**Background**
Studios and home users want a low Pilates reformer: a bed with a padded carriage that rolls lengthwise against springs while the user pushes a footbar or pulls two ropes. The maker is a batch metal fabricator with an upholstery bench. It plans 1,500 machines a year.

**Goals**
- Carriage stroke of at least 850 mm from every rest position.
- Rest position adjustable over at least 80 mm without changing the resistance.
- Resistance set by hand: at 600 mm of stroke, 80 N or less at the lightest setting and 450 N or more at the heaviest.
- A user of 150 kg anywhere on the carriage or on a standing platform at the foot end.
- A footbar with at least three working heights, spread over 140 mm or more, that also folds below 300 mm. In every position it bears 800 N pushed away from the carriage or straight down; at the working heights it also bears a 400 N pull.
- Shoulder rests that bear 400 N each, a headrest that lies flat or is raised, and a foot strap.
- If the carriage slips from the user's feet, at any stroke and setting, nothing bends.
- One person can roll the machine away and store it standing on end.

**Constraints**
- Floor space 2,700 x 750 mm with the footbar in any position; carriage top no higher than 280 mm; mass 75 kg at most.
- Ropes are 8 mm thick and carry up to 300 N each.
- It takes the existing jump board, which has two 22 mm square posts at 514 mm centres, and stows a pole 30 mm thick, 1.2 m long and 1.5 kg.
- Finger gaps at moving parts of 25 mm, after ISO 20957.
- Works cost below 900 euros. Tooling for the whole product is capped at 20,000 euros, and one upholsterer covers all the soft parts.

## Design

## What the user does to the machine

- **Weight:** 150 kg is about 1,500 N. Spread out, with the carriage, it puts some 420 N on each of four wheels.
- **Footbar:** 800 N is 400 N a side, at the end of a long lever.
- **Ropes:** 300 N in each line puts 600 N on each pulley.
- **Slip:** the springs' stored work goes into the home stops.

## Keeping the carriage low

| Choice | Alternative | Why it loses |
|---|---|---|
| Wheels inside open channel rails | Wheels on top of the rails | Rail top at 206 mm + 64 mm wheel + 38 mm pad = 308 mm, over the limit of 280 |
| Extruded aluminium rails | Folded 3 mm steel channel | About 7 kg more for the pair, and the guide track must be added |
| Five graded springs | Three equal springs | 450 N / 3 = 150 N each, so the lightest setting misses 80 N |
| Footbar held by struts in racks | Pin in a disc at the pivot | 400 N x 493 mm on a 50 mm radius is 3.9 kN a side; a strut carries half that |
| Spring bar and home stops slide together | Only the stops slide | 90 mm more stretch on all springs adds 62 N |

The footbar's gear hangs under the rails, down to 53 mm above the floor, so the rails' underside sits at 122 mm. The subframe lies between the rails and the deck 25 mm over them, which brings the carriage top to 269 mm.

Each rail is 84 x 60 mm, with a 5 mm lower flange as track, a rib for the guide wheels and a hollow top flange. With 750 N at mid-span it sags about 2 mm (750 x 2,219³ / (48 x 69,000 x 1.15 million)). One die makes both rails, because the section turned end for end is its own mirror image.

Four 64 mm load wheels have 1 mm under the top flange, which keeps the carriage from lifting out. Four guide wheels sit in slotted lugs and are set to 0.5 mm play a side.

## Springs and a rest position that moves

The springs are one of 0.21 N/mm, two of 0.16 and two of 0.08, with 30, 20 and 10 N wound in. At home they are stretched 40 mm. At 600 mm of stroke the lightest pulls 10 + 0.08 x 640 = 61 N and all five pull 90 + 0.69 x 640 = 532 N. At the end of the stroke the strong one pulls 257 N, about 655 MPa in its 3.2 mm wire before curvature correction.

They hook to a 25.4 mm square tube that slides on two guide rods. Two index plungers lock it in four holes 30 mm apart. The home buffers stand on arms from the same tube, so the preload moves with it. Unhooked springs lie on a felt-lined tray in the carriage.

## A footbar that locks both ways

Arm, strut and rail form a triangle, closed by a rod lying in one of four notches. The arms lean 27.5, 40, 55 or 76 degrees. The worst strut load is 800 N straight down in the third notch: 400 x 454 / 95 = 1,910 N. The rod overhangs its rack by 23.5 mm there and sees about 120 MPa, so it is S355.

Each notch has a steep wall on the foot side, so a push seats the rod. A pull would lift it up the ramp, so sprung pins on the rod snap under the racks. A cord draws both pins and then lifts the rod. In the flat position the strut pins' heads rest on ledges, which spares the nearly straight struts.

## Ropes, rests and the foot end

Each rope runs from a cleat on the carriage over a pulley to the hand. The pulley hangs on a 25.4 x 2.5 mm post: 583 N x 311 mm / 939 mm³ = 193 MPa, hence S355.

A shoulder rest tips about its block's heel. 400 N x 93 mm over 17.7 mm puts 2.1 kN on its M6 thumb screw, which is why the steel block is 63.5 mm long.

The jump board's sockets also carry the platform, which is cut open over them. Two wheels stand 2 mm off the floor at the foot end and touch when the head end is lifted.

## Who makes what at 1,500 a year

| Pieces | Material | Process and what it asks |
|---|---|---|
| Rails | 6063-T6 | Extrude, saw, drill, anodise; rounded corners |
| Arms, struts | 6061-T6 | Saw flat bar, mill, anodise; bored pivots |
| Legs, cross tubes, subframe, sockets | S235 | Saw stock tube, drill, weld, powder coat; room for beads |
| Brackets, lugs, hooks | S235, some S355 | Laser, some bent and tapped, powder coat; few thicknesses |
| Racks, selector rod, latch lugs | S355 | Laser or saw, weld, chrome; play in the notches |
| Spring bar and its fittings | S235 | Saw or bend, weld, chrome |
| Axles, strut pins | S355, free-cutting steel | Turn; shoulders that take the screw's clamp |
| Springs | Spring steel | Coil, nickel plate |
| Rope posts | S355 | Saw tube, drill, weld, powder coat |
| Pulley yokes and cheeks | Stainless 304 | Laser, bend, tumble |
| Sheaves | Acetal | Turn |
| Foot strap, wall strap, hand loops | Webbing | Cut, sew |
| End buffers, peg tips, pulley collars | Rubber | Mould; plain round shapes |
| Platform, headrest prop | Beech | Rout, varnish |
| Pads | Plywood, foam, vinyl | Rout boards, mould the shoulder pads' foam, sew covers, staple hems into a rebate |

Five covers a machine is 7,500 a year for one upholsterer. Deck and headrest are therefore flat pads with the same edge and hem.

Skate wheels, bearings, plungers, home buffers, cleats, buckles, wall eye, hinge, feet, knobs and fasteners are catalogue parts. That spares their moulds.

## Building it from the foot end

1. Weld and coat the frames, subframe and bars.
2. Fit platform and rails to the foot frame; slide in the spring bar with its brackets.
3. Thread the racks on the selector rod and bolt them under the rails. Add transport wheels, pivots, arms, foot strap and padded bar.
4. Roll the finished carriage in from the head end, then close the rails with the head frame.
5. Set the guide wheels and fit the end buffers.
6. Add posts, pulleys, shoulder rests, loops, springs and ropes. Pack the wall strap with its eye.

## Verdict on the brief

| Target | Verdict |
|---|---|
| Stroke 850 mm | Met: 1,040 mm, or 950 mm from the last rest position (1,007 and 917 mm with the end buffers moved) |
| Rest position 80 mm | Met: 90 mm, same preload |
| 80 N and 450 N at 600 mm | Met by calculation: 61 and 532 N; wound-in tension to be checked on coiled springs |
| 150 kg anywhere | To be tested. Standing at the deck's foot edge puts 900 N on a wheel. A bolt threaded at the hub would see 440 MPa in its thread root, ignoring the clamped hub; a corner roughly doubles that. The wheel bolts are therefore class 10.9 with plain 8 mm shanks at the hub: 2 x 440 x (6.47 / 8)³ = 466 MPa, against a yield of 940. The rail's 5 mm flange, which takes the wheel 40 mm from its web, must be worked out. The platform is still to be tested too |
| Footbar heights | Met: three over 172 mm, where 140 is asked; folded, its top is at 266 mm, under the 300 allowed |
| Footbar loads | Not fully shown. Hand sums for 800 N shared by both sides give 120 MPa in the rod (yield 355), 94 MPa in the padded tube (235) and 203 MPa in the pivot plate's screw under the folded bar (640 in class 8.8). The racks' 11 mm bars under the third notch and the rail flange at that screw have no sums yet and need them. A push near one end loads that side more and is to be tested. The 400 N pull puts 1.15 kN on each latch pin, to be tested. All five springs reach 835 N at the very end, slightly above the rating, so sums and tests must cover that |
| Shoulder rests 400 N | Met on hand sums for a push at the pad's middle: 104 MPa in the screw (yield 240 even in class 4.6) and 400 x 93 / 246 = 151 MPa in the bracket at its post hole (235). They have one width only |
| Headrest, foot strap | Met: flat, 8 or 16 degrees; padded strap with buckle |
| Slip without bending | Missed. An empty carriage let go from 600 mm on five springs (195 J) is estimated at 11 kN a side, 27 mm from the plungers. That is 11,000 x 27 / 1,355 = 219 MPa in the bar's plain tube, and the spring hooks' holes take it over the yield of 235. From the very end (495 J) it would bend the bar further. Holding that to 11 kN would take 50 x 495 / 195 = 127 mm of rubber on each arm, and the gear brackets leave room for 60. With 60 mm buffers the blow is estimated at 25 kN a side: the bar, its plungers and all else in its path must be made to bear that, and a slip from the very end must be tested |
| Rolled by one person | To be tested; about half of 68 kg to lift |
| Stored on end | Missed without a wall, as the base is only 186 mm deep. Wheel rims and peg tips lie in one plane, 82.5 + 35 = 117.5 mm out from the rails' ends; wheels set close to the legs would fall 40 mm short of it. At a wall the machine stands with its feet against it, and a strap packed with it runs round the right rail to a wall eye 1.6 m up. A pull of 200 N at the head end, 2.39 m up, puts 200 x 2,390 / 1,600 = 299 N on the strap, which is to be tested. The footbar must be up, because folded it reaches past the pegs |
| 2,700 x 750 mm | Met: 2,458 mm with the bar flat, 666 mm |
| Top 280 mm, mass 75 kg | Top met: 269 mm. Mass not shown: about 68 kg is an estimate without the guards, the flap or a stronger spring bar; their mass must be added, and the machine is to be weighed |
| Rope 8 mm, 300 N | Size met; the rope turns on a radius of 24.5 mm, just over three rope diameters. 300 N gives 193 MPa in the post; pulley and head frame are to be tested |
| Jump board, pole | Met: 22.6 mm sockets for the 22 mm posts, at 514 mm; two hooks under the left rail |
| Finger gap 25 mm | Missed: the struts run 8 mm off the rails, and with the footbar at its highest the deck's sides pass their upper ends at about 10 mm. They need a guard, and its shape must be worked out to clear the arms, the deck and the strut pins' heads. The arms pass the rails and the platform's ends at 314 - 290 = 24 mm and must stand 1 mm further out. As the footbar folds, the tabs inside its arms pass the platform's ends at 16 mm and their screws' heads at 300 - 290 = 10 mm, so the foot-end corners of the platform and its bearers must also be cut back, to 276 mm from the middle. The deck lies on 38.1 mm braces, 25 mm above the rails; 25.4 mm braces on a subframe 4 mm lower would leave 8 mm. The headrest's notch is 226 mm wide, which leaves 25 mm on either side where 184 mm would leave about 4; the deck's two rear screws therefore sit outside the shoulder rests' blocks. At the headrest's hinge the gap is 14 mm and closes to about 5 when it is raised to 16 degrees, so it needs a vinyl flap over it. With 540 mm arms the bar would pass the platform's edge at 8 mm and the peg tips at 2 mm. I keep the platform's 124 mm of standing depth, so the arms are 563 mm long: that leaves 31 and 25 mm and adds 4% to the struts' load. At the very end of the stroke the rope eyes beside the cleats come within 2,231 - 2,214 = 17 mm of the rope posts. The end buffers must move to the rails' spare holes 33 mm nearer the foot, which leaves 50 mm there, a stroke of 1,007 mm and slightly lower spring loads at its end |
| 900 euros, 20,000 euros tooling, one upholsterer | Not costed. Stock sections, one rail die, catalogue parts and flat pads serve them, but parts, labour, die and moulds must be priced, and the upholsterer's hours added up |

## Open points

The model below has no guard at the struts and no flap at the headrest's hinge, its arms stand 1 mm too close, the corners of its platform and bearers are not yet cut back, its end buffers are not yet in the spare holes, its spring bar doesn't bear a slip from 600 mm on five springs, and its plungers and 50 mm home buffers don't bear one from the very end. All of this must be put right before release. The model also leaves out the wall strap and its eye, which are packed loose.

design.py (build123d, millimetres) builds the pieces and their assembly, and ends with product, the parts list, where each made piece names the folder of its shop programs. Its other words: bodies: what moves as one, the first standing still; joins: how the copies of a body hold; joints: a tree, each at 0 in the pose drawn; stops: copies that meet at the end of a range; followers: pushed along until they touch; springs: their two ends; cables: drawn only; order: each copy with the way it comes from, and how far; show: about six seconds of the product at work; carries: the load of its use; yearly: how many are made in a year; spec: the ratings, loads, sizes and flows of such a product. Part 1 of 3:

FILE: design.py
"""Low aluminium Pilates reformer."""
from math import acos, asin, atan2, cos, degrees, hypot, radians, sin, sqrt

from build123d import *


POSE = Rot(0, 0, 90)
SIDES = (-1, 1)
UP, DOWN, HEAD, FOOT, LEFT, RIGHT = (0, 0, 1), (0, 0, -1), (1, 0, 0), (-1, 0, 0), (0, -1, 0), (0, 1, 0)
BASE = (Align.CENTER, Align.CENTER, Align.MIN)

# Stock and fasteners
T1, T2, T3, T5, T6, T8, T10 = 1.21, 1.9, 3.04, 4.76, 6.35, 7.94, 9.53  # sheet and plate
WALL, CORNER = 2, 1.5  # tube wall; a tube's corner radius in walls
LAND = 3.5  # room for a weld's bead
CLEAR = {4.2: 4.5, 5: 5.5, 6: 6.6, 8: 9}
CORE = {4.2: 3, 5: 4.2, 6: 5, 8: 6.8, 10: 8.5, 12: 10.5, 16: 14.5}
RUN_OUT = 4  # a blind hole is drilled so much deeper than its thread
WASHER_T, WIDE_WASHER_T, NYLON_T, WELD_NUT_H = 1.6, 2, 3, 6.5

# Rails
RAIL_L, RAIL_W, RAIL_H, RAIL_WALL, RAIL_R = 2270, 60, 84, 5, 3
RAIL_Y, RAIL_Z = 290, 122  # outer face, underside
BOX_H, BOX_WALL = 14, 3  # hollow top flange
RIB_Z, RIB_H, RIB_T = 154, 20, 10  # track of the guide wheels
TRACK_Z, RIB_Y = RAIL_Z + RAIL_WALL, RAIL_Y - RIB_T
FLANGE_SCREW_Y = 270  # outside the wheels' path
SPARE_XS = (2120, 2150, 2197, 2256)  # tapped for accessories
BUFFER_X, BUFFER = 2230, (28, 45)  # diameter, length
STUD_D, STUD_L = 15.875, 40  # steel core of the buffer
HOOK_XS, HOOK_W, HOOK_Y, HOOK_DROP, HOOK_PITCH = (848, 1545), 38, 247, 60, 20

# End frames
LEG, LEG_WALL, LEG_Y, LEG_Z = 50.8, 3, 257, 20
FOOT_X, HEAD_X = LEG / 2, 2244
LEG_L, CROSS_L = RAIL_Z - T8 - LEG_Z - T10, 2 * LEG_Y - LEG
LEG_MIDDLE = LEG_Z + T10 + LEG_L / 2
CROSS_W, CROSS_TOP, FOOT_CROSS_H, HEAD_CROSS_H = 38.1, 112, 22.225, 50.8
CAP_SCREW_YS, SEAT_L, SEAT_SCREW_X = (242, 262), 130, 2155
POST_X, POST_D, POST_WALL, POST_L, POST_HOLE = 2255, 15.875, 3, 76, 16.5
FOOT_D, FOOT_H = 48, 13
SOCKET, SOCKET_WALL, SOCKET_Z, KNOB_Z = 31.75, 2.5, 74, 124
SOCKET_X = -T5 - SOCKET / 2
LUG_L, LUG_H, LUG_SCREW_X = 46, RIB_H, 32
PLATFORM_X, PLATFORM, PLATFORM_Z, PLATFORM_R, PLATFORM_EDGE = -43, (124, 580, 22), 234, 15, 3
BEARER_X, BEARER, BEARER_SCREW = -42, (108, 52), (-55, 17)
PLATFORM_SCREWS = [(BEARER_SCREW[0], s * LEG_Y + k * BEARER_SCREW[1]) for s in SIDES for k in SIDES]
SOCKET_L = PLATFORM_Z + PLATFORM[2] - SOCKET_Z
PEG_D, PEG_L, PEG_THREAD, BUMPER = 15.875, 61, 15, (20, 20, 7)
PEG_X, PEG_Z = SOCKET_X - SOCKET / 2, PLATFORM_Z - T3 - PEG_D / 2
COLLAR_Z, COLLAR_H, COLLAR_L, COLLAR_SIDE = 43, 41, 47, LEG / 2 + 0.5 + T3
WHEEL_W, HUB_W = 24, 26  # a speed ring lies on each side
TRANSPORT_D, TRANSPORT_X, TRANSPORT_Y, TRANSPORT_Z = 70, -82.5, 261.5, 37  # the rims reach the peg tips' plane, to stand on end
STRAP_Z, STRAP_W, WEB_T, STRAP_PAD, STRAP_PAD_R = 40, 25, 2, (300, 56, 4), 12
STRAP_Y, STRAP_FOLDS, STRAP_LAYERS = 219, (35, 160), (7, 19, 35)  # 980 long between its anchors, it lies folded; layers behind the legs
STRAP_LAP, STRAP_TAIL, STRAP_EYE, BUCKLE_Y = (75, 35, 18), 140, 6.5, -110  # one end is sewn back, the other is set by a buckle
STRAP_ANCHOR, STRAP_SLOT = (66, 40), 6

# Risers and pulleys
RISER_Y, RISER_D, RISER_WALL, RISER_TOP, RISER_HOLE, PLUG_L = 175, 25.4, 2.5, 457, 26, 20
RISER_SOCKET_D, RISER_SOCKET_WALL, RISER_SOCKET_L = 34.925, 4.5, 22
RISER_Z = CROSS_TOP - HEAD_CROSS_H + LEG_WALL
SPIGOT_D, SPIGOT_L, SPIGOT_HOLE = 13, 6, 13.5  # holds the riser's foot in the cross tube
KEY_D, KEY_Z, KEY_SLOT = 6, 129, (6.35, 9)  # a cross pin in the socket's slot keeps the riser from turning
RISER_SPARE_Z = 409  # hole for accessories
PULLEY_Z, PULLEY_DIP, PULLEY_STOP = 445, 13.5, 43  # at PULLEY_STOP the yoke meets the riser
YOKE_L, YOKE_R, YOKE_GAP = 38, 17, RISER_D + 2 * WASHER_T
SWIVEL = (42, 20)  # diameter and length of the rubber collar
CHEEK_L, CHEEK_R, CHEEK_GAP, CLEVIS_BACK = 44, 26, 18, 40
SHEAVE_D, SHEAVE_W, ROPE_D, GROOVE_R, GROOVE_D = 50, 15, 8, 4.5, 41
SHEAVE_AT = YOKE_L + SWIVEL[1] + CHEEK_L
BEARING_D, BEARING_W, RING_D = 22, 7, 12.5  # 608, in the wheels
SHEAVE_RING_BORE, SHEAVE_RING_D, SHEAVE_RING_W = 10, 13.8, 6  # inner ring of the sheave's 6900, which is as large outside as a 608
SHEAVE_BORE, SHEAVE_SEAT, CLIP_GROOVE = 18, BEARING_D - 0.1, (23, 1.1)  # groove for a DIN 472 circlip
SPACER_D, SPACER_WALL, SPACER_HOLE = 11.112, 1.4, 11.4
SHEAVE_SPACER = (12.5, 8.2, (CHEEK_GAP - SHEAVE_RING_W) / 2)  # diameter, bore, length from ring to cheek
SPACER_SPIGOT = (SHEAVE_RING_BORE + 0.01, SHEAVE_RING_W / 2 - 0.2, 0.3)  # diameter (m5 in the 6900), length, lead-in

# Footbar
PIVOT_PLATE_X, PIVOT_PLATE, PIVOT_SCREW_XS = 357, (234, 44), (252, 395, 460)
BLOCK, BLOCK_L = 19.05, 102
PIVOT_X, PIVOT_Z = 375, RAIL_Z - T6 - BLOCK / 2
LINK_W, LINK_T, LINK_EDGE, ARM_L, STRUT_L, STRUT_AT, ARM_LEAN = 47.625, 12.7, 1, 563, 200, 110, 27.5
JOURNAL, JOURNAL_PLAY, END_PLAY, AXLE_THREAD = 16, 0.1, 0.1, 14
ARM_Y = 314  # inner face
STRUT_Y = ARM_Y - NYLON_T - END_PLAY - LINK_T
AXLE_SHOULDER, JOURNAL_L = ARM_Y - END_PLAY - NYLON_T - RAIL_Y + PIVOT_PLATE[1], NYLON_T + LINK_T + 2 * END_PLAY
PIN_HEAD, PIN_PLAY, PIN_SOCKET, PIN_THREAD = (22, 5), 0.05, 10, 12  # the strut's pin is let into the arm
RECESS, END_SHORT = (14, 8.5), 7  # the recessed screw stands so far beyond the centre of a link's round end
BAR_D, BAR_FOAM, COVER_T, TAB_L, TAB_SCREWS = 31.75, 6, 1, 62, (50, 73)
BAR_L, PAD_D = 2 * (ARM_Y - T8), BAR_D + 2 * (BAR_FOAM + COVER_T)
WRAP_ANGLE, PAD_L = 359, BAR_L - 5
ROD_D, ROD_Z, ROD_THREAD, ROD_TAB_W, ROD_TAB_L = 15.875, 86, 15, 22, 23
PIN_X, PIN_Z = PIVOT_X - STRUT_AT * sin(radians(ARM_LEAN)), PIVOT_Z + STRUT_AT * cos(radians(ARM_LEAN))
ROD_X = PIN_X - sqrt(STRUT_L**2 - (PIN_Z - ROD_Z) ** 2)
RACK_XS, RACK_Y, RACK_Z, RACK_TOP, WINDOW_XS, RACK_PLATE_YS = (52, 230), 281, 67, RAIL_Z - T5, (61, 190), (230, 288.5)
POST_BOLT_X, POST_BOLT_Y = 217, 266  # beside the rack's rear post, where the struts' push comes out
LEDGE = (50, 7)  # laid flat, the footbar rests on these by the heads of its strut pins, and the struts are unloaded
FLAT_PIN_Z = RAIL_Z + PIN_HEAD[0] / 2
FLAT_LEAN = degrees(acos((FLAT_PIN_Z - PIVOT_Z) / STRUT_AT))
FLAT_ROD_X = PIVOT_X - STRUT_AT * sin(radians(FLAT_LEAN)) - sqrt(STRUT_L**2 - (FLAT_PIN_Z - ROD_Z) ** 2)
NOTCHES, NOTCH_R, TOOTH_H, TOOTH_R, FLANKS = 4, 8.1, 5.5, 2, (50, 95)  # the slopes of a notch's ramp and wall
RACK_L, NOTCH_XS = RACK_XS[1] - RACK_XS[0], [ROD_X + i * (FLAT_ROD_X - ROD_X) / (NOTCHES - 1) for i in range(NOTCHES)]
LATCH_PIN, LATCH_THREAD, LATCH_STROKE, LATCH_PLAY, LATCH_LUG = 8, 12, 8, 0.15, (28, 20)  # two sprung pins on the rod snap under the racks
LATCH_NOSE, LATCH_BODY, LATCH_RING = 10, 20, 10
LATCH_Y = RACK_Y - T8 / 2 - LAND - T8  # the lug's inner face
TOP_SLOPE, FLAT_SLOPE = (degrees(asin((z - ROD_Z) / STRUT_L)) for z in (PIN_Z, FLAT_PIN_Z))  # of the struts
LATCH_PLUMB = (TOP_SLOPE + FLAT_SLOPE) / 2  # at this slope the lugs hang straight down
LATCH_Z = RACK_Z - LATCH_PLAY - LATCH_PIN / 2
LATCH_R = (ROD_Z - LATCH_Z) / cos(radians(TOP_SLOPE - LATCH_PLUMB))

# Spring bar
SPRING_Z, SPRING_PITCH = 165, 66
SPRING_YS = [i * SPRING_PITCH for i in range(-2, 3)]
SPRING_BAR, SPRING_BAR_WALL, SPRING_BAR_X, SPRING_BAR_L = 25.4, 2, 65, 532
GEARS, GEAR_PITCH = 4, 30
GUIDE_Y, GUIDE_D, GUIDE_THREAD, SLEEVE_D, SLEEVE_WALL, SLEEVE_L, SLEEVE_HOLE = 250, 15.875, 12, 20.637, 2.1, 44, 21
GEAR_TRAVEL = (GEARS - 1) * GEAR_PITCH
GEAR_X, GUIDE_L = SPRING_BAR_X + GEAR_TRAVEL / 2, GEAR_TRAVEL + SLEEVE_L
GEAR_Y, GEAR_W, GEAR_H, GEAR_SCREW_Y, GEAR_SCREW_PITCH = 230, 80, 51, 242, 80
PLUNGER_Y, PLUNGER_PIN, PLUNGER_THREAD, PLUNGER_LIFT = 205, 10, 16, 10
BOSS_L = SPRING_BAR + 2 * LAND
PLUNGER_Z = SPRING_Z + BOSS_L / 2
INDEX_BAR, INDEX_HOLE, INDEX_LEAD = (120, 22.225, 17.462), 10.6, 13  # it takes the plunger's pin close under the bar
STOP_Y, HOME_BUFFER, HOME_THREAD, HOME_STUD = 178, 50, 10, 25
HOOK_WIRE, HOOK_STEM, HOOK_THREAD, HOOK_R, HOOK_NECK, HOOK_CURL, HOOK_TIP = 7.938, 54, 46, 12, 60, 190, 16
HOOK_REACH = HOOK_STEM + 2 * HOOK_R * sin(radians(HOOK_NECK)) + HOOK_R + HOOK_WIRE / 2
BAR_HOOK_X = SPRING_BAR_X - SPRING_BAR / 2 - LAND - 8

# Carriage
FRAME_X, SIDE_L, SIDE_Y, SIDE_Z, SMALL, LARGE = 245, 935, 228, 142.4, 25.4, 50.8  # subframe
INNER_Y, SIDE_TOP = SIDE_Y - SMALL, SIDE_Z + LARGE
BRACE_XS, REAR_X, BRACE_L = (FRAME_X + SMALL / 2, 508, 758), 1092, 2 * (SIDE_Y - 4)
BRACE_H = 38.1  # keeps the deck a finger's gap above the rails
LOAD_D, LOAD_XS, ROLLER_D, ROLLER_W, ROLLER_XS, SIDE_PLAY = 64, (325, 1090), 40, 16, (265, 1156), 0.5
LOAD_Y, LOAD_Z, ROLLER_Y = SIDE_Y + LAND + HUB_W / 2, TRACK_Z + LOAD_D / 2, RIB_Y - ROLLER_D / 2 - SIDE_PLAY
ROLLER_LUG, ROLLER_SLOT = (36, 48), 3
HOLDER_PLAY = (8, 2)  # beside and above a spring
TRAY_X, TRAY_L, TRAY_Z, TRAY_LAP, FELT = 268, 290, 123, 7, (330, 3, 4)  # unhooked springs lie on it; hooked ones sag 20 at most and stay clear
TRAVEL = BUFFER_X - BUFFER[0] / 2 - ROLLER_XS[1] - ROLLER_D / 2
STOP_L = FRAME_X - HOME_BUFFER - SPRING_BAR_X - SPRING_BAR / 2
ANCHOR_X = BRACE_XS[2] - (SMALL - T5) / 2
ANCHOR_HOOK_X = ANCHOR_X + 16
STRONG, MEDIUM, LIGHT = (3.2, 36), (2.8, 31.5), (2, 22.5)  # wire, outside diameter; 520 long, 0.21, 0.16 and 0.08 N/mm
INITIAL_TENSION = {STRONG: 30, MEDIUM: 20, LIGHT: 10}  # newtons, wound in
PRELOAD = 40  # the springs' stretch with the carriage home
DECK_X, DECK, DECK_R, DECK_Z = 675, (920, 578), 25, SIDE_TOP + BRACE_H
BOARD_T, FOAM_T, EDGE_R, WRAP, SKIVE = 15, 22, 6, 16, 3
PAD_T = BOARD_T + FOAM_T
DECK_TOP = DECK_Z + PAD_T + COVER_T
HINGE_X, HINGE_Z, HINGE_W, HINGE_GAP, HINGE_SCREW, HEADREST_TILT = 965, DECK_Z + 2, 110, 14, (30, 40), 26
HINGE_LEAF, HINGE_T = 50, 3
HEADREST, HEADREST_R, NOTCH_W = (228, 176), 25, 226  # behind the shoulder rests
HEADREST_X = HINGE_X + (HINGE_GAP + HEADREST[0]) / 2
PROP_X, PROP_DROP, PROP_T, PROP_R, PROP_HOLE, PROP_LUG_H = 1165, 14, 22, 5, 8.2, 19
PROP_Z, PROP_TILTS, PROP_RANGE = DECK_Z - PROP_DROP, (8, 16), (-59.5, 196)  # three of the prop's faces hold the headrest flat or at these tilts
DECK_SCREW_Y, REAR_SCREW_Y, ACCESS_D, T_NUT_D = 185, 178, 13, 7.5
DECK_SCREWS = [(x, s * y) for s in SIDES for x, y in (*((x, DECK_SCREW_Y) for x in BRACE_XS), (REAR_X, REAR_SCREW_Y))]
HINGE_SCREWS = [(HINGE_X + k * HINGE_SCREW[0], s * HINGE_SCREW[1]) for k in SIDES for s in SIDES]
CLEAT_X, CLEAT_Y, CLEAT_Z, CLEAT, CLEAT_PITCH, CLEAT_PLATE = 1140, 165, 200, (32, 65, 24), 38, (56, 66)
FAIRLEAD_X, FAIRLEAD_L, FAIRLEAD_EYE, FAIRLEAD_BASE = 1166, 16, 12, 4  # keeps the rope in line with the jaws, and stops its knot
REAR_FACE = REAR_X + LARGE / 2

# Shoulder rests and hand loops
REST_X, REST_Y, REST_Z = 1022, 149, 362  # middle of the pad's back
REST_H, REST_W, REST_T, REST_WAIST, REST_EDGE, REST_DRAFT, REST_BOARD = 172, 94, 75, 15, 10, 1.5, 12
REST_LEAN = REST_T * sin(radians(REST_DRAFT))
WELT_R, WELT_H, WELT_Y = 4, 0.8, 31  # seams
REST_SCREWS = [(u, v) for u in (-35, 35) for v in (-15, 15)]
BRACKET_W, BRACKET_L, BRACKET_H, BRACKET_R = 56, 104, 145, 8
REST_POST_X, REST_POST_D, REST_POST_TOP, LOCK_X = 1083, 19.05, 379, 1106
REST_POST_Z, REST_SOCKET, REST_BLOCK, REST_WINDOW, LOCK_THREAD = DECK_Z + 2, 19.5, (63.5, 25.4), (67, 34, 6), 13
LOOP_Z, LOOP_RISE, SHORT_LOOP_AT, SHORT_LOOP_DROOP, EYE_AT = 317, 2, 312, 6, 345
LONG_LOOP, SHORT_LOOP, LOOP_EYE = (315, 11, 2.3, 50), (177, 4, 0.2, 50), (90, 4.2, 6, 38)  # length, radius, half the gap at the seam, width
KNOT = (1555, 347)


# ---------------------------------------------------------------- stock shapes
def box_tube(plane, w, h, length, wall=WALL):
    with BuildPart() as tube:
        with BuildSketch(plane):
            RectangleRounded(w, h, CORNER * wall)
            RectangleRounded(w - 2 * wall, h - 2 * wall, (CORNER - 1) * wall, mode=Mode.SUBTRACT)
        extrude(amount=length / 2, both=True)
    return tube.part


def round_tube(d, wall, length):
    with BuildPart() as tube:
        with BuildSketch():
            Circle(d / 2)
            Circle(d / 2 - wall, mode=Mode.SUBTRACT)
        extrude(amount=length)
    return tube.part


def folded(points, thickness, radii):
    """The section of a bent strip that lies to the left of a line; radii are the inner ones."""
    corners = [Vector(p) for p in points]
    turns = [(b - a).cross(c - b).Z for a, b, c in zip(corners, corners[1:], corners[2:])]
    with BuildSketch() as section:
        with BuildLine():
            FilletPolyline(*points, radius=[r + thickness * (turn > 0) for r, turn in zip(radii, turns)])
            offset(amount=thickness, side=Side.LEFT)
        make_face()
    return section.sketch


def facing(x, y, z, way=UP, x_dir=None):
    """A place whose z axis points the given way."""
    return Plane((x, y, z), x_dir=x_dir, z_dir=way).location


def blind_thread(d, depth):
    """A tapped hole at the current locations."""
    Hole(d / 2, depth)
    Hole(CORE[d] / 2, depth + RUN_OUT)


# ---------------------------------------------------------------- frame
def make_rail(side):
    """Origin: the lower outer edge at the foot end."""
    inward, channel = -side, RAIL_H - BOX_H - RAIL_WALL
    with BuildPart() as rail:
        with BuildSketch(Plane.YZ):
            with Locations((inward * RAIL_W / 2, RAIL_H / 2)):
                RectangleRounded(RAIL_W, RAIL_H, RAIL_R)
            with Locations((inward * (RAIL_WALL + RAIL_W / 2), RAIL_WALL + channel / 2)):
                RectangleRounded(RAIL_W, channel, 2, mode=Mode.SUBTRACT)
            with Locations((inward * RAIL_W / 2, RAIL_H - BOX_H / 2)):
                RectangleRounded(RAIL_W - 2 * RAIL_WALL, BOX_H - 2 * BOX_WALL, 1.5, mode=Mode.SUBTRACT)
            with Locations((inward * RIB_T / 2, RIB_Z - RAIL_Z)):
                RectangleRounded(RIB_T, RIB_H, 1.5)
        extrude(amount=RAIL_L)
        for d, xs in ((CLEAR[8], [LUG_SCREW_X]), (6, [BUFFER_X, *SPARE_XS])):
            with Locations(*[facing(x, 0, RIB_Z - RAIL_Z, (0, side, 0)) for x in xs]):
                Hole(d / 2, RIB_T)
        flange = [(8, POST_X, LEG_Y), (8, SEAT_SCREW_X, FLANGE_SCREW_Y), (8, POST_BOLT_X, POST_BOLT_Y), *((8, FOOT_X, y) for y in CAP_SCREW_YS),
                  *((8, GEAR_X + k * GEAR_SCREW_PITCH / 2, GEAR_SCREW_Y) for k in SIDES), *((6, x, FLANGE_SCREW_Y) for x in PIVOT_SCREW_XS),
                  *((5, x + k * HOOK_PITCH / 2, FLANGE_SCREW_Y) for x in HOOK_XS for k in SIDES if side < 0)]
        for d, x, y in flange:
            with Locations((x, inward * (RAIL_Y - y), RAIL_WALL)):
                Hole(CLEAR[d] / 2, RAIL_WALL)
        with Locations((POST_X, inward * (RAIL_Y - LEG_Y), RAIL_H)):
            Hole(POST_HOLE / 2, BOX_H)
        with Locations((FOOT_X, inward * (RAIL_Y - FLANGE_SCREW_Y), RAIL_H)):
            Hole(CLEAR[8] / 2, BOX_WALL)
    return rail.part


def make_left_rail():
    return make_rail(-1)

def make_right_rail():
    return make_rail(1)


def make_head_leg():
    return box_tube(Plane.XY, LEG, LEG, LEG_L, LEG_WALL)


def make_foot_leg():
    with BuildPart() as leg:
        add(make_head_leg())
        with Locations(facing(0, 0, COLLAR_Z - LEG_MIDDLE, LEFT)):
            Hole(CLEAR[8] / 2)
        with Locations(facing(LEG / 2, 0, STRAP_Z - LEG_MIDDLE, HEAD)):
            Hole(CLEAR[8] / 2, LEG_WALL)  # for the foot strap
    return leg.part


def leg_top(length, screws):
    """The plate that a rail lies on. Origin: over the leg's middle; +y is outward."""
    with BuildPart() as plate:
        with BuildSketch(), Locations(((LEG - length) / 2, 0)):
            RectangleRounded(length, LEG, CORNER * LEG_WALL)
        extrude(amount=T8 / 2, both=True)
        with Locations(*[(x, y - LEG_Y) for x, y in screws]):
            Hole(4)
    return plate.part


def make_leg_cap():
    return leg_top(LEG, [(0, y) for y in CAP_SCREW_YS])


def make_head_seat():  # long, against the ropes' pull on the risers
    return leg_top(SEAT_L, [(POST_X - HEAD_X, LEG_Y), (SEAT_SCREW_X - HEAD_X, FLANGE_SCREW_Y)])


def make_leg_sole():
    with BuildPart() as sole:
        with BuildSketch():
            RectangleRounded(LEG, LEG, CORNER * LEG_WALL)
        extrude(amount=T10)
        Hole(5)
    return sole.part


def make_foot_cross_tube():
    with BuildPart() as tube:
        add(box_tube(Plane.XZ, CROSS_W, FOOT_CROSS_H, CROSS_L))
        with Locations(facing(0, 0, -FOOT_CROSS_H / 2, DOWN)):
            Hole(2, WALL)  # vent
    return tube.part

def make_head_cross_tube():
    with BuildPart() as tube:
        add(box_tube(Plane.XZ, CROSS_W, HEAD_CROSS_H, CROSS_L, LEG_WALL))
        with Locations((0, 0, HEAD_CROSS_H / 2)), GridLocations(0, 2 * RISER_Y, 1, 2):
            CounterBoreHole(SPIGOT_HOLE / 2, RISER_HOLE / 2, LEG_WALL)
    return tube.part


def make_end_plate():
    half = RAIL_Y - LEG_Y
    with BuildPart() as plate:
        with BuildSketch() as outline:
            Rectangle(2 * half, RAIL_H, align=(Align.CENTER, Align.MIN))
            Rectangle(SOCKET + 9, RAIL_Z - SOCKET_Z, align=(Align.CENTER, Align.MAX))
            fillet(outline.vertices(), RAIL_R)
        extrude(amount=T5)
    return plate.part


def make_rail_lug():
    with BuildPart() as lug:
        Box(LUG_L, LUG_H, T8, align=(Align.MIN, Align.CENTER, Align.MIN))
        fillet(lug.edges().filter_by(Axis.Z).group_by(Axis.X)[-1], 6)
        with Locations((LUG_SCREW_X, 0)):
            Hole(4)
    return lug.part


def make_socket():
    with BuildPart() as socket:
        add(box_tube(Plane.XY.offset(SOCKET_L / 2), SOCKET, SOCKET, SOCKET_L, SOCKET_WALL))
        with Locations(facing(-SOCKET / 2, 0, KNOB_Z - SOCKET_Z, FOOT)):
            Hole(CLEAR[8] / 2, SOCKET_WALL)
    return socket.part


def tapped_bar(length, d, depth):
    with BuildPart() as bar:
        Cylinder(PEG_D / 2, length, align=BASE)
        with Locations((0, 0, length)):
            blind_thread(d, depth)
    return bar.part


def make_peg():
    return tapped_bar(PEG_L, 6, PEG_THREAD)


def make_bumper():
    d, length, recess = BUMPER
    with BuildPart() as bumper:
        Cylinder(d / 2, length, align=BASE)
        fillet(bumper.edges().sort_by(Axis.Z)[-1], 3)
        with Locations((0, 0, length)):
            CounterBoreHole(3.2, 6, recess)
    return bumper.part


def make_end_buffer():
    with BuildPart() as buffer:
        Cylinder(BUFFER[0] / 2, BUFFER[1], align=BASE)
        fillet(buffer.edges().sort_by(Axis.Z)[-1], 3)
        Hole(STUD_D / 2 + 0.05)
    return buffer.part


def make_buffer_stud():
    with BuildPart() as stud:
        Cylinder(STUD_D / 2, STUD_L, align=BASE)
        Hole(CLEAR[6] / 2)
    return stud.part


def make_bearer():
    with BuildPart() as bearer:
        with BuildSketch():
            RectangleRounded(*BEARER, 8)
            with Locations((SOCKET_X - BEARER_X, 0)):
                RectangleRounded(SOCKET + 0.4, SOCKET + 0.4, CORNER * SOCKET_WALL, mode=Mode.SUBTRACT)
        extrude(amount=T3)
        with Locations((BEARER_SCREW[0] - BEARER_X, 0)), GridLocations(0, 2 * BEARER_SCREW[1], 1, 2):
            Hole(CLEAR[4.2] / 2)
    return bearer.part


def make_platform():
    with BuildPart() as platform:
        with BuildSketch():
            RectangleRounded(*PLATFORM[:2], PLATFORM_R)
        extrude(amount=PLATFORM[2])
        fillet(platform.edges().filter_by(Plane.XY), PLATFORM_EDGE)
        with BuildSketch(), Locations((SOCKET_X - PLATFORM_X, 0)), GridLocations(0, 2 * LEG_Y, 1, 2):
            RectangleRounded(SOCKET + 2, SOCKET + 2, 5.5)
        extrude(amount=PLATFORM[2], mode=Mode.SUBTRACT)
        with Locations(*[facing(x - PLATFORM_X, y, 0, DOWN) for x, y in PLATFORM_SCREWS]):
            Hole(CORE[4.2] / 2, 17)
    return platform.part


def make_wheel_collar():
    with BuildPart() as collar:
        with BuildSketch():
            add(folded([(COLLAR_L, COLLAR_SIDE), (-T3, COLLAR_SIDE), (-T3, -COLLAR_SIDE), (COLLAR_L, -COLLAR_SIDE)], T3, (T3, T3)))
        extrude(amount=COLLAR_H / 2, both=True)
        fillet(collar.edges().filter_by(Axis.Y).group_by(Axis.X)[-1], 3)
        with Locations(facing(FOOT_X, 0, 0, LEFT)):
            Hole(CLEAR[8] / 2)
    return collar.part


def make_fork_arm():
    root, rise = -T3 - TRANSPORT_X, COLLAR_Z - TRANSPORT_Z
    with BuildPart() as arm:
        with BuildSketch() as outline:
            Polygon((-12, -12), (root, rise - 15), (root, rise + 13), (root - 20, rise + 13), (-12, 8), align=None)
            fillet(outline.vertices().group_by(Axis.X)[0], 10)
            fillet(outline.vertices().group_by(Axis.Y)[-1].sort_by(Axis.X)[0], 40)
        extrude(amount=T5)
        Hole(4.2)
    return arm.part


def make_rail_post():
    return round_tube(POST_D, POST_WALL, POST_L)


def make_pole_hook():
    """Origin: under the rail, between its screws; +y is outward."""
    leg = HOOK_Y - FLANGE_SCREW_Y - T5
    with BuildPart() as hook:
        with BuildSketch(Plane.YZ):
            add(folded([(12, 0), (leg, 0), (leg, -HOOK_DROP), (leg + 31, -HOOK_DROP), (leg + 51, 15 - HOOK_DROP)], T5, (T5, 14, 14)))
        extrude(amount=HOOK_W / 2, both=True)
        tip = hook.faces().filter_by(GeomType.PLANE).sort_by(Axis.Y)[-1]
        fillet(tip.edges().sort_by(SortBy.LENGTH)[:2], 12)
        with GridLocations(HOOK_PITCH, 0, 2, 1):
            Hole(2.5, T5)
    return hook.part


def make_foot_strap():
    """x = 0 is the legs' back. Each end passes through its anchor and comes back."""
    (inner, outer), (front, middle, rear) = STRAP_FOLDS, STRAP_LAYERS
    back, sewn = front - STRAP_EYE - 2 * WEB_T, front - 2 * WEB_T - 0.1
    lap = [(x, STRAP_Y - y) for x, y in zip((sewn, sewn, back), STRAP_LAP)]
    half = [(back, STRAP_Y + WEB_T / 2), (front, STRAP_Y + WEB_T / 2), (front, inner), (middle, inner), (middle, outer), (rear, outer)]
    line = [*lap, *half, *((x, -y) for x, y in half[::-1]), (back, STRAP_TAIL - STRAP_Y)]
    with BuildPart() as strap:
        with BuildSketch():
            add(folded(line[::-1], WEB_T, [WEB_T] * (len(line) - 2)))
        extrude(amount=STRAP_W / 2, both=True)
    return strap.part


def make_strap_anchor():
    """Origin: its screw; the slot lies toward -x."""
    slot = STRAP_Y + (STRAP_SLOT - WEB_T) / 2 - LEG_Y
    with BuildPart() as anchor:
        with BuildSketch():
            with Locations((slot - 12, 0)):
                RectangleRounded(*STRAP_ANCHOR, 6, align=(Align.MIN, Align.CENTER))
            with Locations((slot, 0)):
                RectangleRounded(STRAP_SLOT, STRAP_W + 3, 1.5, mode=Mode.SUBTRACT)
        extrude(amount=T3)
        Hole(CLEAR[8] / 2)
    return anchor.part


def make_strap_pad():
    with BuildPart() as pad:
        with BuildSketch():
            RectangleRounded(*STRAP_PAD[:2], STRAP_PAD_R)
        extrude(amount=STRAP_PAD[2])
    return pad.part


# ---------------------------------------------------------------- risers and pulleys
def make_riser_socket():
    with BuildPart() as socket:
        add(round_tube(RISER_SOCKET_D, RISER_SOCKET_WALL, RISER_SOCKET_L))
        with Locations((0, 0, RISER_SOCKET_L)):
            Box(KEY_SLOT[0], 2 * RISER_SOCKET_D, 2 * KEY_SLOT[1], mode=Mode.SUBTRACT)
    return socket.part


def make_riser():
    with BuildPart() as riser:
        add(round_tube(RISER_D, RISER_WALL, RISER_TOP - RISER_Z))
        with Locations(facing(0, 0, PULLEY_Z - RISER_Z, LEFT)):
            Hole(4.1)
        with Locations(facing(0, 0, KEY_Z - RISER_Z, LEFT)):
            Hole(KEY_D / 2)
        with Locations(facing(0, 0, RISER_SPARE_Z - RISER_Z, FOOT)):
            Hole(4.1)
    return riser.part


def make_riser_plug():
    with BuildPart() as plug:
        Cylinder(RISER_D / 2 - RISER_WALL - 0.15, PLUG_L, align=BASE)
        Cylinder(SPIGOT_D / 2, SPIGOT_L, align=(Align.CENTER, Align.CENTER, Align.MAX))
        chamfer(plug.edges().sort_by(Axis.Z)[0], 0.5)
        Hole(4)
    return plug.part


def clevis(reach, radius, gap):
    """A U of strip: its back on x = 0, its eyes at x = reach."""
    half, end = gap / 2 + T2, reach + radius
    with BuildPart() as u:
        with BuildSketch():
            add(folded([(end, half), (0, half), (0, -half), (end, -half)], T2, (T2, T2)))
        extrude(amount=CLEVIS_BACK, both=True)
        with BuildSketch(Plane.XZ):
            side = [(0, CLEVIS_BACK / 2), (8, CLEVIS_BACK / 2), (reach, 0.99 * radius)]
            Polygon(*[(x, -z) for x, z in side], *side[::-1], align=None)
            with Locations((reach, 0)):
                Circle(radius)
        extrude(amount=half, both=True, mode=Mode.INTERSECT)
        with Locations(facing(reach, 0, 0, LEFT), facing(0, 0, 0, FOOT)):
            Hole(4.15)
    return u.part


def make_pulley_yoke():  # a wide washer under the swivel's nut backs it up
    return clevis(YOKE_L, YOKE_R, YOKE_GAP)


def make_pulley_cheeks():
    return clevis(CHEEK_L, CHEEK_R, CHEEK_GAP)


def make_pulley_collar():
    with BuildPart() as collar:
        Cylinder(SWIVEL[0] / 2, SWIVEL[1], align=BASE)
        fillet(collar.edges().sort_by(Axis.Z)[-1], 3)
        Hole(4.2)
    return collar.part


def make_sheave():
    with BuildPart() as sheave:
        with BuildSketch(Plane.XZ):
            Rectangle(SHEAVE_D / 2, SHEAVE_W, align=(Align.MIN, Align.CENTER))
            with Locations((GROOVE_D / 2 + GROOVE_R, 0)):
                Circle(GROOVE_R, mode=Mode.SUBTRACT)
        revolve(axis=Axis.Z)
        with Locations((0, 0, SHEAVE_W / 2)):
            CounterBoreHole(SHEAVE_BORE / 2, SHEAVE_SEAT / 2, (SHEAVE_W + SHEAVE_RING_W) / 2)  # seat of a 6900 bearing
        with Locations((0, 0, SHEAVE_RING_W / 2)):
            Cylinder(CLIP_GROOVE[0] / 2, CLIP_GROOVE[1], align=BASE, mode=Mode.SUBTRACT)
    return sheave.part


def make_sheave_spacer():
    """Origin: its shoulder. The spigot is pressed into the bearing, so that both spacers stay in the sheave until it is bolted."""
    (d, bore, length), (spigot, depth, lead) = SHEAVE_SPACER, SPACER_SPIGOT
    with BuildPart() as spacer:
        Cylinder(d / 2, length, align=BASE)
        Cylinder(spigot / 2, depth, align=(Align.CENTER, Align.CENTER, Align.MAX))
        chamfer(spacer.edges().sort_by(Axis.Z)[0], lead)
        Hole(bore / 2)
    return spacer.part


# ---------------------------------------------------------------- footbar
def lean_with_rod_at(x, z):
    """The arms' lean from upright when the selector rod lies there."""
    reach = hypot(PIVOT_X - x, z - PIVOT_Z)
    return degrees(atan2(PIVOT_X - x, z - PIVOT_Z) - acos((reach**2 + STRUT_AT**2 - STRUT_L**2) / (2 * reach * STRUT_AT)))


def knee(x, z):
    """The angle between arms and struts when the selector rod lies there."""
    return degrees(acos((STRUT_AT**2 + STRUT_L**2 - (PIVOT_X - x) ** 2 - (PIVOT_Z - z) ** 2) / (2 * STRUT_AT * STRUT_L)))


def seat_z(x):
    """The rod's height in the notch at x. The lugs turn with the struts; this leaves their pins the same play in every notch."""
    slope = asin((PIVOT_Z + STRUT_AT * cos(radians(lean_with_rod_at(x, ROD_Z))) - ROD_Z) / STRUT_L)
    return LATCH_Z + LATCH_R * cos(slope - radians(LATCH_PLUMB))


def make_rack():
    """x as on the rails; y = 0 is its top, under the rack plate. Each notch has a steep wall, on which a push seats the rod, and a ramp."""
    tips = ROD_Z + TOOTH_H - RACK_TOP
    ramp, wall = (Vector(NOTCH_R, 0).rotate(Axis.Z, slope) for slope in FLANKS)
    ramp_foot, wall_foot = ramp.rotate(Axis.Z, -90), wall.rotate(Axis.Z, 90)
    with BuildPart() as rack:
        with BuildSketch() as comb:
            with Locations((RACK_XS[0], 0)):
                Rectangle(RACK_L, RACK_TOP - RACK_Z, align=(Align.MIN, Align.MAX))
            fillet(comb.vertices().group_by(Axis.Y)[0], 2)
            with Locations((WINDOW_XS[0], 0)):
                Rectangle(WINDOW_XS[1] - WINDOW_XS[0], -tips, align=(Align.MIN, Align.MAX), mode=Mode.SUBTRACT)
            with Locations(*[(x, seat_z(x) - RACK_TOP) for x in NOTCH_XS]):
                Circle(NOTCH_R, mode=Mode.SUBTRACT)
                Polygon(wall_foot, ramp_foot, ramp_foot + 2 * ramp, wall_foot + 2 * wall, align=None, mode=Mode.SUBTRACT)
            fillet(comb.vertices().filter_by_position(Axis.Y, tips - 0.1, tips + 0.1), TOOTH_R)
        extrude(amount=T8 / 2, both=True)
    return rack.part


def make_rack_plate():
    """x as on the rails; y = 0 is the line of its bolts, +y outward."""
    with BuildPart() as plate:
        with BuildSketch(), Locations((sum(RACK_XS) / 2, sum(RACK_PLATE_YS) / 2 - GEAR_SCREW_Y)):
            RectangleRounded(RACK_L, RACK_PLATE_YS[1] - RACK_PLATE_YS[0], 2)
        extrude(amount=T5 / 2, both=True)
        with Locations((GEAR_X, 0)), GridLocations(GEAR_SCREW_PITCH, 0, 2, 1):
            Hole(CLEAR[8] / 2)
        with Locations((POST_BOLT_X, POST_BOLT_Y - GEAR_SCREW_Y)):
            Hole(CLEAR[8] / 2)
    return plate.part


def make_pivot_plate():
    """y = 0 is its outer edge, +y outward."""
    with BuildPart() as plate:
        with BuildSketch() as outline:
            Rectangle(*PIVOT_PLATE, align=(Align.CENTER, Align.MAX))
            with Locations((-PIVOT_PLATE[0] / 2, 0)):
                Rectangle(*LEDGE, align=Align.MIN)
            fillet(outline.vertices(), 2.5)
        extrude(amount=T6 / 2, both=True)
        with Locations(*[(x - PIVOT_PLATE_X, FLANGE_SCREW_Y - RAIL_Y) for x in PIVOT_SCREW_XS]):
            Hole(3)
    return plate.part


def make_pivot_block():
    with BuildPart() as block:
        Box(BLOCK_L, BLOCK, BLOCK)
    return block.part


def make_arm_axle():
    """Origin: at its inner end."""
    with BuildPart() as axle:
        Cylinder(BLOCK / 2, AXLE_SHOULDER, align=BASE)
        Cylinder((JOURNAL - JOURNAL_PLAY) / 2, AXLE_SHOULDER + JOURNAL_L, align=BASE)
        chamfer(axle.edges().sort_by(Axis.Z)[-1], 0.5)
        with Locations((0, 0, AXLE_SHOULDER + JOURNAL_L)):
            blind_thread(8, AXLE_THREAD)
    return axle.part


def link(length, tapped):
    """A flat link: its pivot at the origin, a recessed screw at its far end, its outer face on top."""
    with BuildPart() as bar:
        with BuildSketch(), Locations(((length - END_SHORT) / 2, 0)):
            SlotCenterToCenter(length - END_SHORT, LINK_W)
        extrude(amount=LINK_T)
        chamfer(bar.edges().group_by(Axis.Z)[-1], LINK_EDGE)
        Hole(JOURNAL / 2)
        with Locations(*[(x, 0) for x in tapped]):
            Hole(4)
        with Locations((length, 0, LINK_T)):
            CounterBoreHole(CLEAR[8] / 2, RECESS[0] / 2, RECESS[1])
    return bar.part


def make_swing_arm():
    with BuildPart() as arm:
        add(link(ARM_L, [ARM_L - x for x in TAB_SCREWS]))
        with Locations(facing(STRUT_AT, 0, 0, DOWN)):
            CounterBoreHole(CLEAR[6] / 2, JOURNAL / 2, PIN_SOCKET)
    return arm.part


def make_strut():
    return link(STRUT_L, [STRUT_L - ROD_TAB_L])


def make_strut_pin():
    """Origin: under its head. A screw draws it onto the floor of its socket."""
    with BuildPart() as pin:
        Cylinder((JOURNAL - PIN_PLAY) / 2, JOURNAL_L + PIN_SOCKET, align=BASE)
        chamfer(pin.edges().sort_by(Axis.Z)[-1], 0.5)
        Cylinder(PIN_HEAD[0] / 2, PIN_HEAD[1], align=(Align.CENTER, Align.CENTER, Align.MAX))
        with Locations((0, 0, JOURNAL_L + PIN_SOCKET)):
            blind_thread(6, PIN_THREAD)
    return pin.part


def make_selector_rod():
    with BuildPart() as rod:
        Cylinder(ROD_D / 2, 2 * (STRUT_Y - T5))
        with Locations(*[facing(0, 0, s * (STRUT_Y - T5), (0, 0, s)) for s in SIDES]):
            blind_thread(8, ROD_THREAD)
    return rod.part


def make_rod_tab():
    with BuildPart() as tab:
        with BuildSketch(), Locations((ROD_TAB_L / 2, 0)):
            SlotCenterToCenter(ROD_TAB_L, ROD_TAB_W)
        extrude(amount=T5)
        with Locations((0, 0), (ROD_TAB_L, 0)):
            Hole(CLEAR[8] / 2)
    return tab.part


def make_latch_lug():
    with BuildPart() as lug:
        with BuildSketch():
            Circle(LATCH_LUG[0] / 2)
            with Locations((LATCH_R / 2, 0)):
                SlotCenterToCenter(LATCH_R, LATCH_LUG[1])
        extrude(amount=T8)
        Hole(ROD_D / 2 + 0.1)
        with Locations((LATCH_R, 0)):
            Hole(LATCH_THREAD / 2)  # M12 x 1.5
    return lug.part


def make_footbar_tube():
    return round_tube(BAR_D, WALL, BAR_L)


def make_footbar_tab():
    with BuildPart() as tab:
        with BuildSketch(), Locations((END_SHORT + TAB_L / 2, 0)):
            SlotCenterToCenter(TAB_L, PAD_D)
        extrude(amount=T8)
        Hole(4)
        with Locations(*[(x, 0) for x in TAB_SCREWS]):
            Hole(CLEAR[8] / 2)
    return tab.part


def wrapped(d, thickness):
    """A sheet wrapped round the footbar, its seam toward +x."""
    with BuildPart() as sheet:
        with BuildSketch(Plane.XZ.rotated((0, 0, 180 - WRAP_ANGLE / 2))), Locations((d / 2, 0)):
            Rectangle(thickness, PAD_L, align=(Align.MIN, Align.CENTER))
        revolve(axis=Axis.Z, revolution_arc=WRAP_ANGLE)
    return sheet.part


def make_footbar_foam():
    return wrapped(BAR_D, BAR_FOAM)


def make_footbar_cover():
    return wrapped(PAD_D - 2 * COVER_T, COVER_T)

# ---------------------------------------------------------------- spring bar
def make_gear_bracket():
    """Origin: on the track, midway along; +y is outward."""
    half, guide = GUIDE_L / 2 + T3, GUIDE_Y - GEAR_Y
    with BuildPart() as bracket:
        with BuildSketch(Plane.XZ):
            add(folded([(-half, GEAR_H), (-half, 0), (half, 0), (half, GEAR_H)], T3, (T3, T3)))
        extrude(amount=GEAR_W / 2, both=True)
        fillet(bracket.edges().filter_by(Axis.X).group_by(Axis.Z)[-1], 8)
        with Locations(facing(0, guide, SPRING_Z - TRACK_Z, HEAD)):
            Hole(CLEAR[6] / 2)
        with Locations((0, GEAR_SCREW_Y - GEAR_Y)), GridLocations(GEAR_SCREW_PITCH, 0, 2, 1):
            Hole(CLEAR[8] / 2)
    return bracket.part


def make_index_bar():
    with BuildPart() as bar:
        Box(*INDEX_BAR, align=BASE)
        with Locations((0, 0, INDEX_BAR[2])), GridLocations(GEAR_PITCH, 0, GEARS, 1):
            CounterSinkHole(INDEX_HOLE / 2, INDEX_LEAD / 2, counter_sink_angle=90)
    return bar.part


def make_plunger_boss():  # M16 x 1.5
    return round_tube(SLEEVE_D, (SLEEVE_D - PLUNGER_THREAD) / 2, BOSS_L)


def make_guide_rod():
    with BuildPart() as rod:
        Cylinder(GUIDE_D / 2, GUIDE_L)
        with Locations(*[facing(0, 0, s * GUIDE_L / 2, (0, 0, s)) for s in SIDES]):
            blind_thread(6, GUIDE_THREAD)
    return rod.part


def make_bar_sleeve():
    return round_tube(SLEEVE_D, SLEEVE_WALL, SLEEVE_L)

def make_hook_sleeve():  # keeps the nuts from crushing the tube
    return round_tube(SPACER_D, SPACER_WALL, BOSS_L)


def make_spring_bar():
    with BuildPart() as bar:
        add(box_tube(Plane.XZ, SPRING_BAR, SPRING_BAR, SPRING_BAR_L, SPRING_BAR_WALL))
        with Locations(*[facing(0, y, 0, HEAD) for y in SPRING_YS]):
            Hole(SPACER_HOLE / 2)
        with Locations(*[facing(0, s * GUIDE_Y, 0, HEAD) for s in SIDES]):
            Hole(SLEEVE_HOLE / 2)
        with GridLocations(0, 2 * PLUNGER_Y, 1, 2):
            Hole(SLEEVE_HOLE / 2)
    return bar.part


def make_stop_arm():
    return tapped_bar(STOP_L, HOME_THREAD, HOME_STUD + 4)


def make_spring_hook():
    with BuildPart() as hook:
        with BuildLine(Plane.XZ):
            stem = Line((0, 0), (HOOK_STEM, 0))
            neck = JernArc(stem @ 1, stem % 1, HOOK_R, -HOOK_NECK)
            curl = JernArc(neck @ 1, neck % 1, HOOK_R, HOOK_CURL)
            Line(curl @ 1, curl @ 1 + (curl % 1) * HOOK_TIP)
        with BuildSketch(Plane.YZ):
            Circle(HOOK_WIRE / 2)
        sweep()
    return hook.part


def spring_ends(wire, outer):
    """Where the wire of a spring's loops lies in its two hooks."""
    reach = HOOK_REACH - HOOK_WIRE - wire / 2 - 0.05
    return BAR_HOOK_X + reach, ANCHOR_HOOK_X - reach


def spring(wire, outer):
    start, end = spring_ends(wire, outer)
    length = end - start
    with BuildPart() as coil:
        with Locations((0, 0, outer - 3 * wire)):
            add(round_tube(outer, wire, length - 2 * outer + 6 * wire))
        with BuildSketch(Plane.XZ), Locations((0, outer / 2), (0, length - outer / 2)):
            Circle(outer / 2)
            Circle(outer / 2 - wire / 2, mode=Mode.SUBTRACT)
        extrude(amount=wire / 2, both=True)
    return coil.part


def make_strong_spring():
    return spring(*STRONG)


def make_medium_spring():
    return spring(*MEDIUM)


def make_light_spring():
    return spring(*LIGHT)


# ---------------------------------------------------------------- carriage subframe
def make_side_tube():
    with BuildPart() as tube:
        add(box_tube(Plane.YZ.offset(SIDE_L / 2), SMALL, LARGE, SIDE_L))
        with Locations(*[facing(x - FRAME_X, 0, LOAD_Z - SIDE_Z - LARGE / 2, LEFT) for x in LOAD_XS]):
            Hole(SPACER_HOLE / 2)
    return tube.part


def make_axle_sleeve():
    return round_tube(SPACER_D, SPACER_WALL, SMALL + 2 * LAND)


def brace(width, screw_y):
    with BuildPart() as tube:
        add(box_tube(Plane.XZ, width, BRACE_H, BRACE_L))
        with Locations(*[facing(0, s * screw_y, -BRACE_H / 2, DOWN) for s in SIDES]):
            CounterBoreHole(CLEAR[6] / 2, ACCESS_D / 2, WALL)
    return tube.part


def make_cross_brace():
    return brace(SMALL, DECK_SCREW_Y)


def make_rear_brace():
    return brace(LARGE, REAR_SCREW_Y)


def make_rest_block():
    """It rises through the deck, so that a shoulder rest is clamped on steel, with a long heel behind the lock screw."""
    with BuildPart() as block:
        Box(*REST_BLOCK, DECK_TOP - DECK_Z, align=BASE)
        with Locations((REST_POST_X - REAR_X, 0)):
            Hole(REST_SOCKET / 2)
        with Locations((LOCK_X - REAR_X, 0, DECK_TOP - DECK_Z)):
            blind_thread(6, LOCK_THREAD)
    return block.part


def make_cleat_plate():
    with BuildPart() as plate:
        with BuildSketch() as outline:
            Rectangle(*CLEAT_PLATE, align=(Align.MIN, Align.CENTER))
            fillet(outline.vertices().group_by(Axis.X)[-1], 8)
        extrude(amount=T6)
        with Locations(*[(x - REAR_FACE, 0) for x in (CLEAT_X, FAIRLEAD_X)]), GridLocations(0, CLEAT_PITCH, 1, 2):
            Hole(2.5)
    return plate.part


def make_prop_lug():
    """Origin: the prop's bolt."""
    with BuildPart() as lug:
        with BuildSketch():
            Rectangle(PROP_X - REAR_FACE, PROP_LUG_H, align=(Align.MAX, Align.CENTER))
            Circle(PROP_LUG_H / 2)
        extrude(amount=T5)
        Hole(4.2)
    return lug.part


def make_spring_holder():
    """A comb that keeps unhooked springs apart. Origin: on the springs' line."""
    beside, above = HOLDER_PLAY
    with BuildPart() as comb:
        with BuildSketch():
            with Locations((0, SIDE_TOP - SPRING_Z)):
                Rectangle(2 * INNER_Y, LARGE, align=(Align.CENTER, Align.MAX))
            for y, (_, outer) in zip(SPRING_YS, (LIGHT, MEDIUM, STRONG, MEDIUM, LIGHT)):
                with Locations((y, outer / 2 + above)):
                    RectangleRounded(outer + 2 * beside, 2 * LARGE, outer / 2, align=(Align.CENTER, Align.MAX), mode=Mode.SUBTRACT)
        extrude(amount=T6)
    return comb.part


def make_spring_tray():
    """Origin: under its foot-end edge."""
    side = SIDE_Z + TRAY_LAP - TRAY_Z
    with BuildPart() as tray:
        with BuildSketch(Plane.YZ):
            add(folded([(-INNER_Y, side), (-INNER_Y, 0), (INNER_Y, 0), (INNER_Y, side)], T1, (T1, T1)))
        extrude(amount=TRAY_L)
        with Locations((BRACE_XS[1] - TRAY_X, 0)), GridLocations(0, 2 * DECK_SCREW_Y, 1, 2):
            Hole(ACCESS_D / 2)
    return tray.part


def make_tray_felt():
    with BuildPart() as felt:
        with BuildSketch(), Locations((TRAY_L / 2, 0)):
            RectangleRounded(TRAY_L, FELT[0], FELT[2])
        extrude(amount=FELT[1])
    return felt.part


def make_spring_anchor():
    with BuildPart() as plate:
        Box(2 * INNER_Y, LARGE, T5)
        with Locations(*[(y, SPRING_Z - SIDE_Z - LARGE / 2) for y in SPRING_YS]):
            Hole(CLEAR[8] / 2)
    return plate.part


def make_roller_lug():
    with BuildPart() as lug:
        with BuildSketch() as outline:
            Rectangle(*ROLLER_LUG, align=(Align.CENTER, Align.MIN))
            fillet(outline.vertices().group_by(Axis.Y)[-1], 12)
            with Locations((0, ROLLER_Y - SIDE_Y)):
                SlotCenterToCenter(ROLLER_SLOT, 8.4, rotation=90, mode=Mode.SUBTRACT)  # sets the side play
        extrude(amount=T5)
    return lug.part


# ---------------------------------------------------------------- upholstery
def deck_outline(inset):
    notch = HINGE_X - HINGE_GAP / 2 - DECK_X - inset
    with BuildSketch() as outline:
        RectangleRounded(DECK[0] - 2 * inset, DECK[1] - 2 * inset, DECK_R - inset)
        with Locations((notch, 0)):
            Rectangle(DECK[0], NOTCH_W + 2 * inset, align=(Align.MIN, Align.CENTER), mode=Mode.SUBTRACT)
        for end, radius in ((0, 10 + inset), (-1, DECK_R - inset)):
            fillet(outline.vertices().filter_by(lambda v: abs(v.Y) < NOTCH_W).group_by(Axis.X)[end], radius)
    return outline.sketch


def headrest_outline(inset):
    with BuildSketch() as outline:
        RectangleRounded(HEADREST[0] - 2 * inset, HEADREST[1] - 2 * inset, HEADREST_R - inset)
    return outline.sketch


def cushion(outline, bottom, top, radius):
    with BuildPart() as pad:
        with BuildSketch(Plane.XY.offset(bottom)):
            add(outline)
        extrude(amount=top - bottom)
        fillet(pad.edges().group_by(Axis.Z)[-1], radius)
    return pad.part


def bare_patch(outline, z=0):
    """What a cover leaves bare on its board's back, which lies at z. The hem's edge is skived."""
    with BuildPart() as patch:
        for way in SIDES:
            with BuildSketch(Plane.XY.offset(z + way * COVER_T)):
                add(outline(WRAP - way * SKIVE))
        loft()
    return patch.part


def cover(outside, pad, bare):
    """Vinyl over foam and board, turned under the board's edge."""
    with BuildPart() as vinyl:
        add(outside)
        fillet(vinyl.edges().group_by(Axis.Z)[0], COVER_T)
        add([pad, bare], mode=Mode.SUBTRACT)
    return vinyl.part


def flat_pad(outline, inset=COVER_T):
    """Board and foam as the cover takes them, with the raised seam under the top edge."""
    seam = Pos(0, 0, PAD_T - EDGE_R - WELT_R) * outline(WELT_R - WELT_H).wire()
    with BuildPart() as pad:
        add(cushion(outline(inset), inset, PAD_T + COVER_T - inset, EDGE_R + COVER_T - inset))
        with BuildSketch(Plane(seam ^ 0)):
            Circle(WELT_R - inset)
        sweep(path=seam)
    return pad.part


def flat_cover(outline):
    return cover(flat_pad(outline, 0), flat_pad(outline), bare_patch(outline))


def board(outline, thickness):
    """Its back is up, with a rebate in which the hem lies flush."""
    with BuildPart() as ply:
        extrude(outline(COVER_T), thickness - COVER_T)
        extrude(outline(WRAP), thickness)
    return ply.part


def rest_windows():  # under the shoulder rests' brackets
    with BuildPart() as windows:
        with BuildSketch(), Locations((REAR_X - DECK_X, 0)), GridLocations(0, 2 * REST_Y, 1, 2):
            RectangleRounded(*REST_WINDOW)
        extrude(amount=PAD_T + 10)
    return windows.part


def make_deck_board():
    with BuildPart() as ply:
        add(board(deck_outline, BOARD_T) - rest_windows())
        with Locations(*[(x - DECK_X, y) for x, y in DECK_SCREWS + HINGE_SCREWS[:2]]):
            Hole(T_NUT_D / 2)
    return ply.part


def make_deck_foam():
    return cushion(deck_outline(COVER_T), 0, FOAM_T, EDGE_R) - rest_windows()


def make_deck_cover():
    return flat_cover(deck_outline) - rest_windows()


def make_headrest_board():
    with BuildPart() as ply:
        add(board(headrest_outline, BOARD_T))
        with Locations(*[(x - HEADREST_X, y) for x, y in HINGE_SCREWS[2:]]):
            Hole(T_NUT_D / 2)
    return ply.part


def make_headrest_foam():
    return cushion(headrest_outline(COVER_T), 0, FOAM_T, EDGE_R)


def make_headrest_cover():
    return flat_cover(headrest_outline)
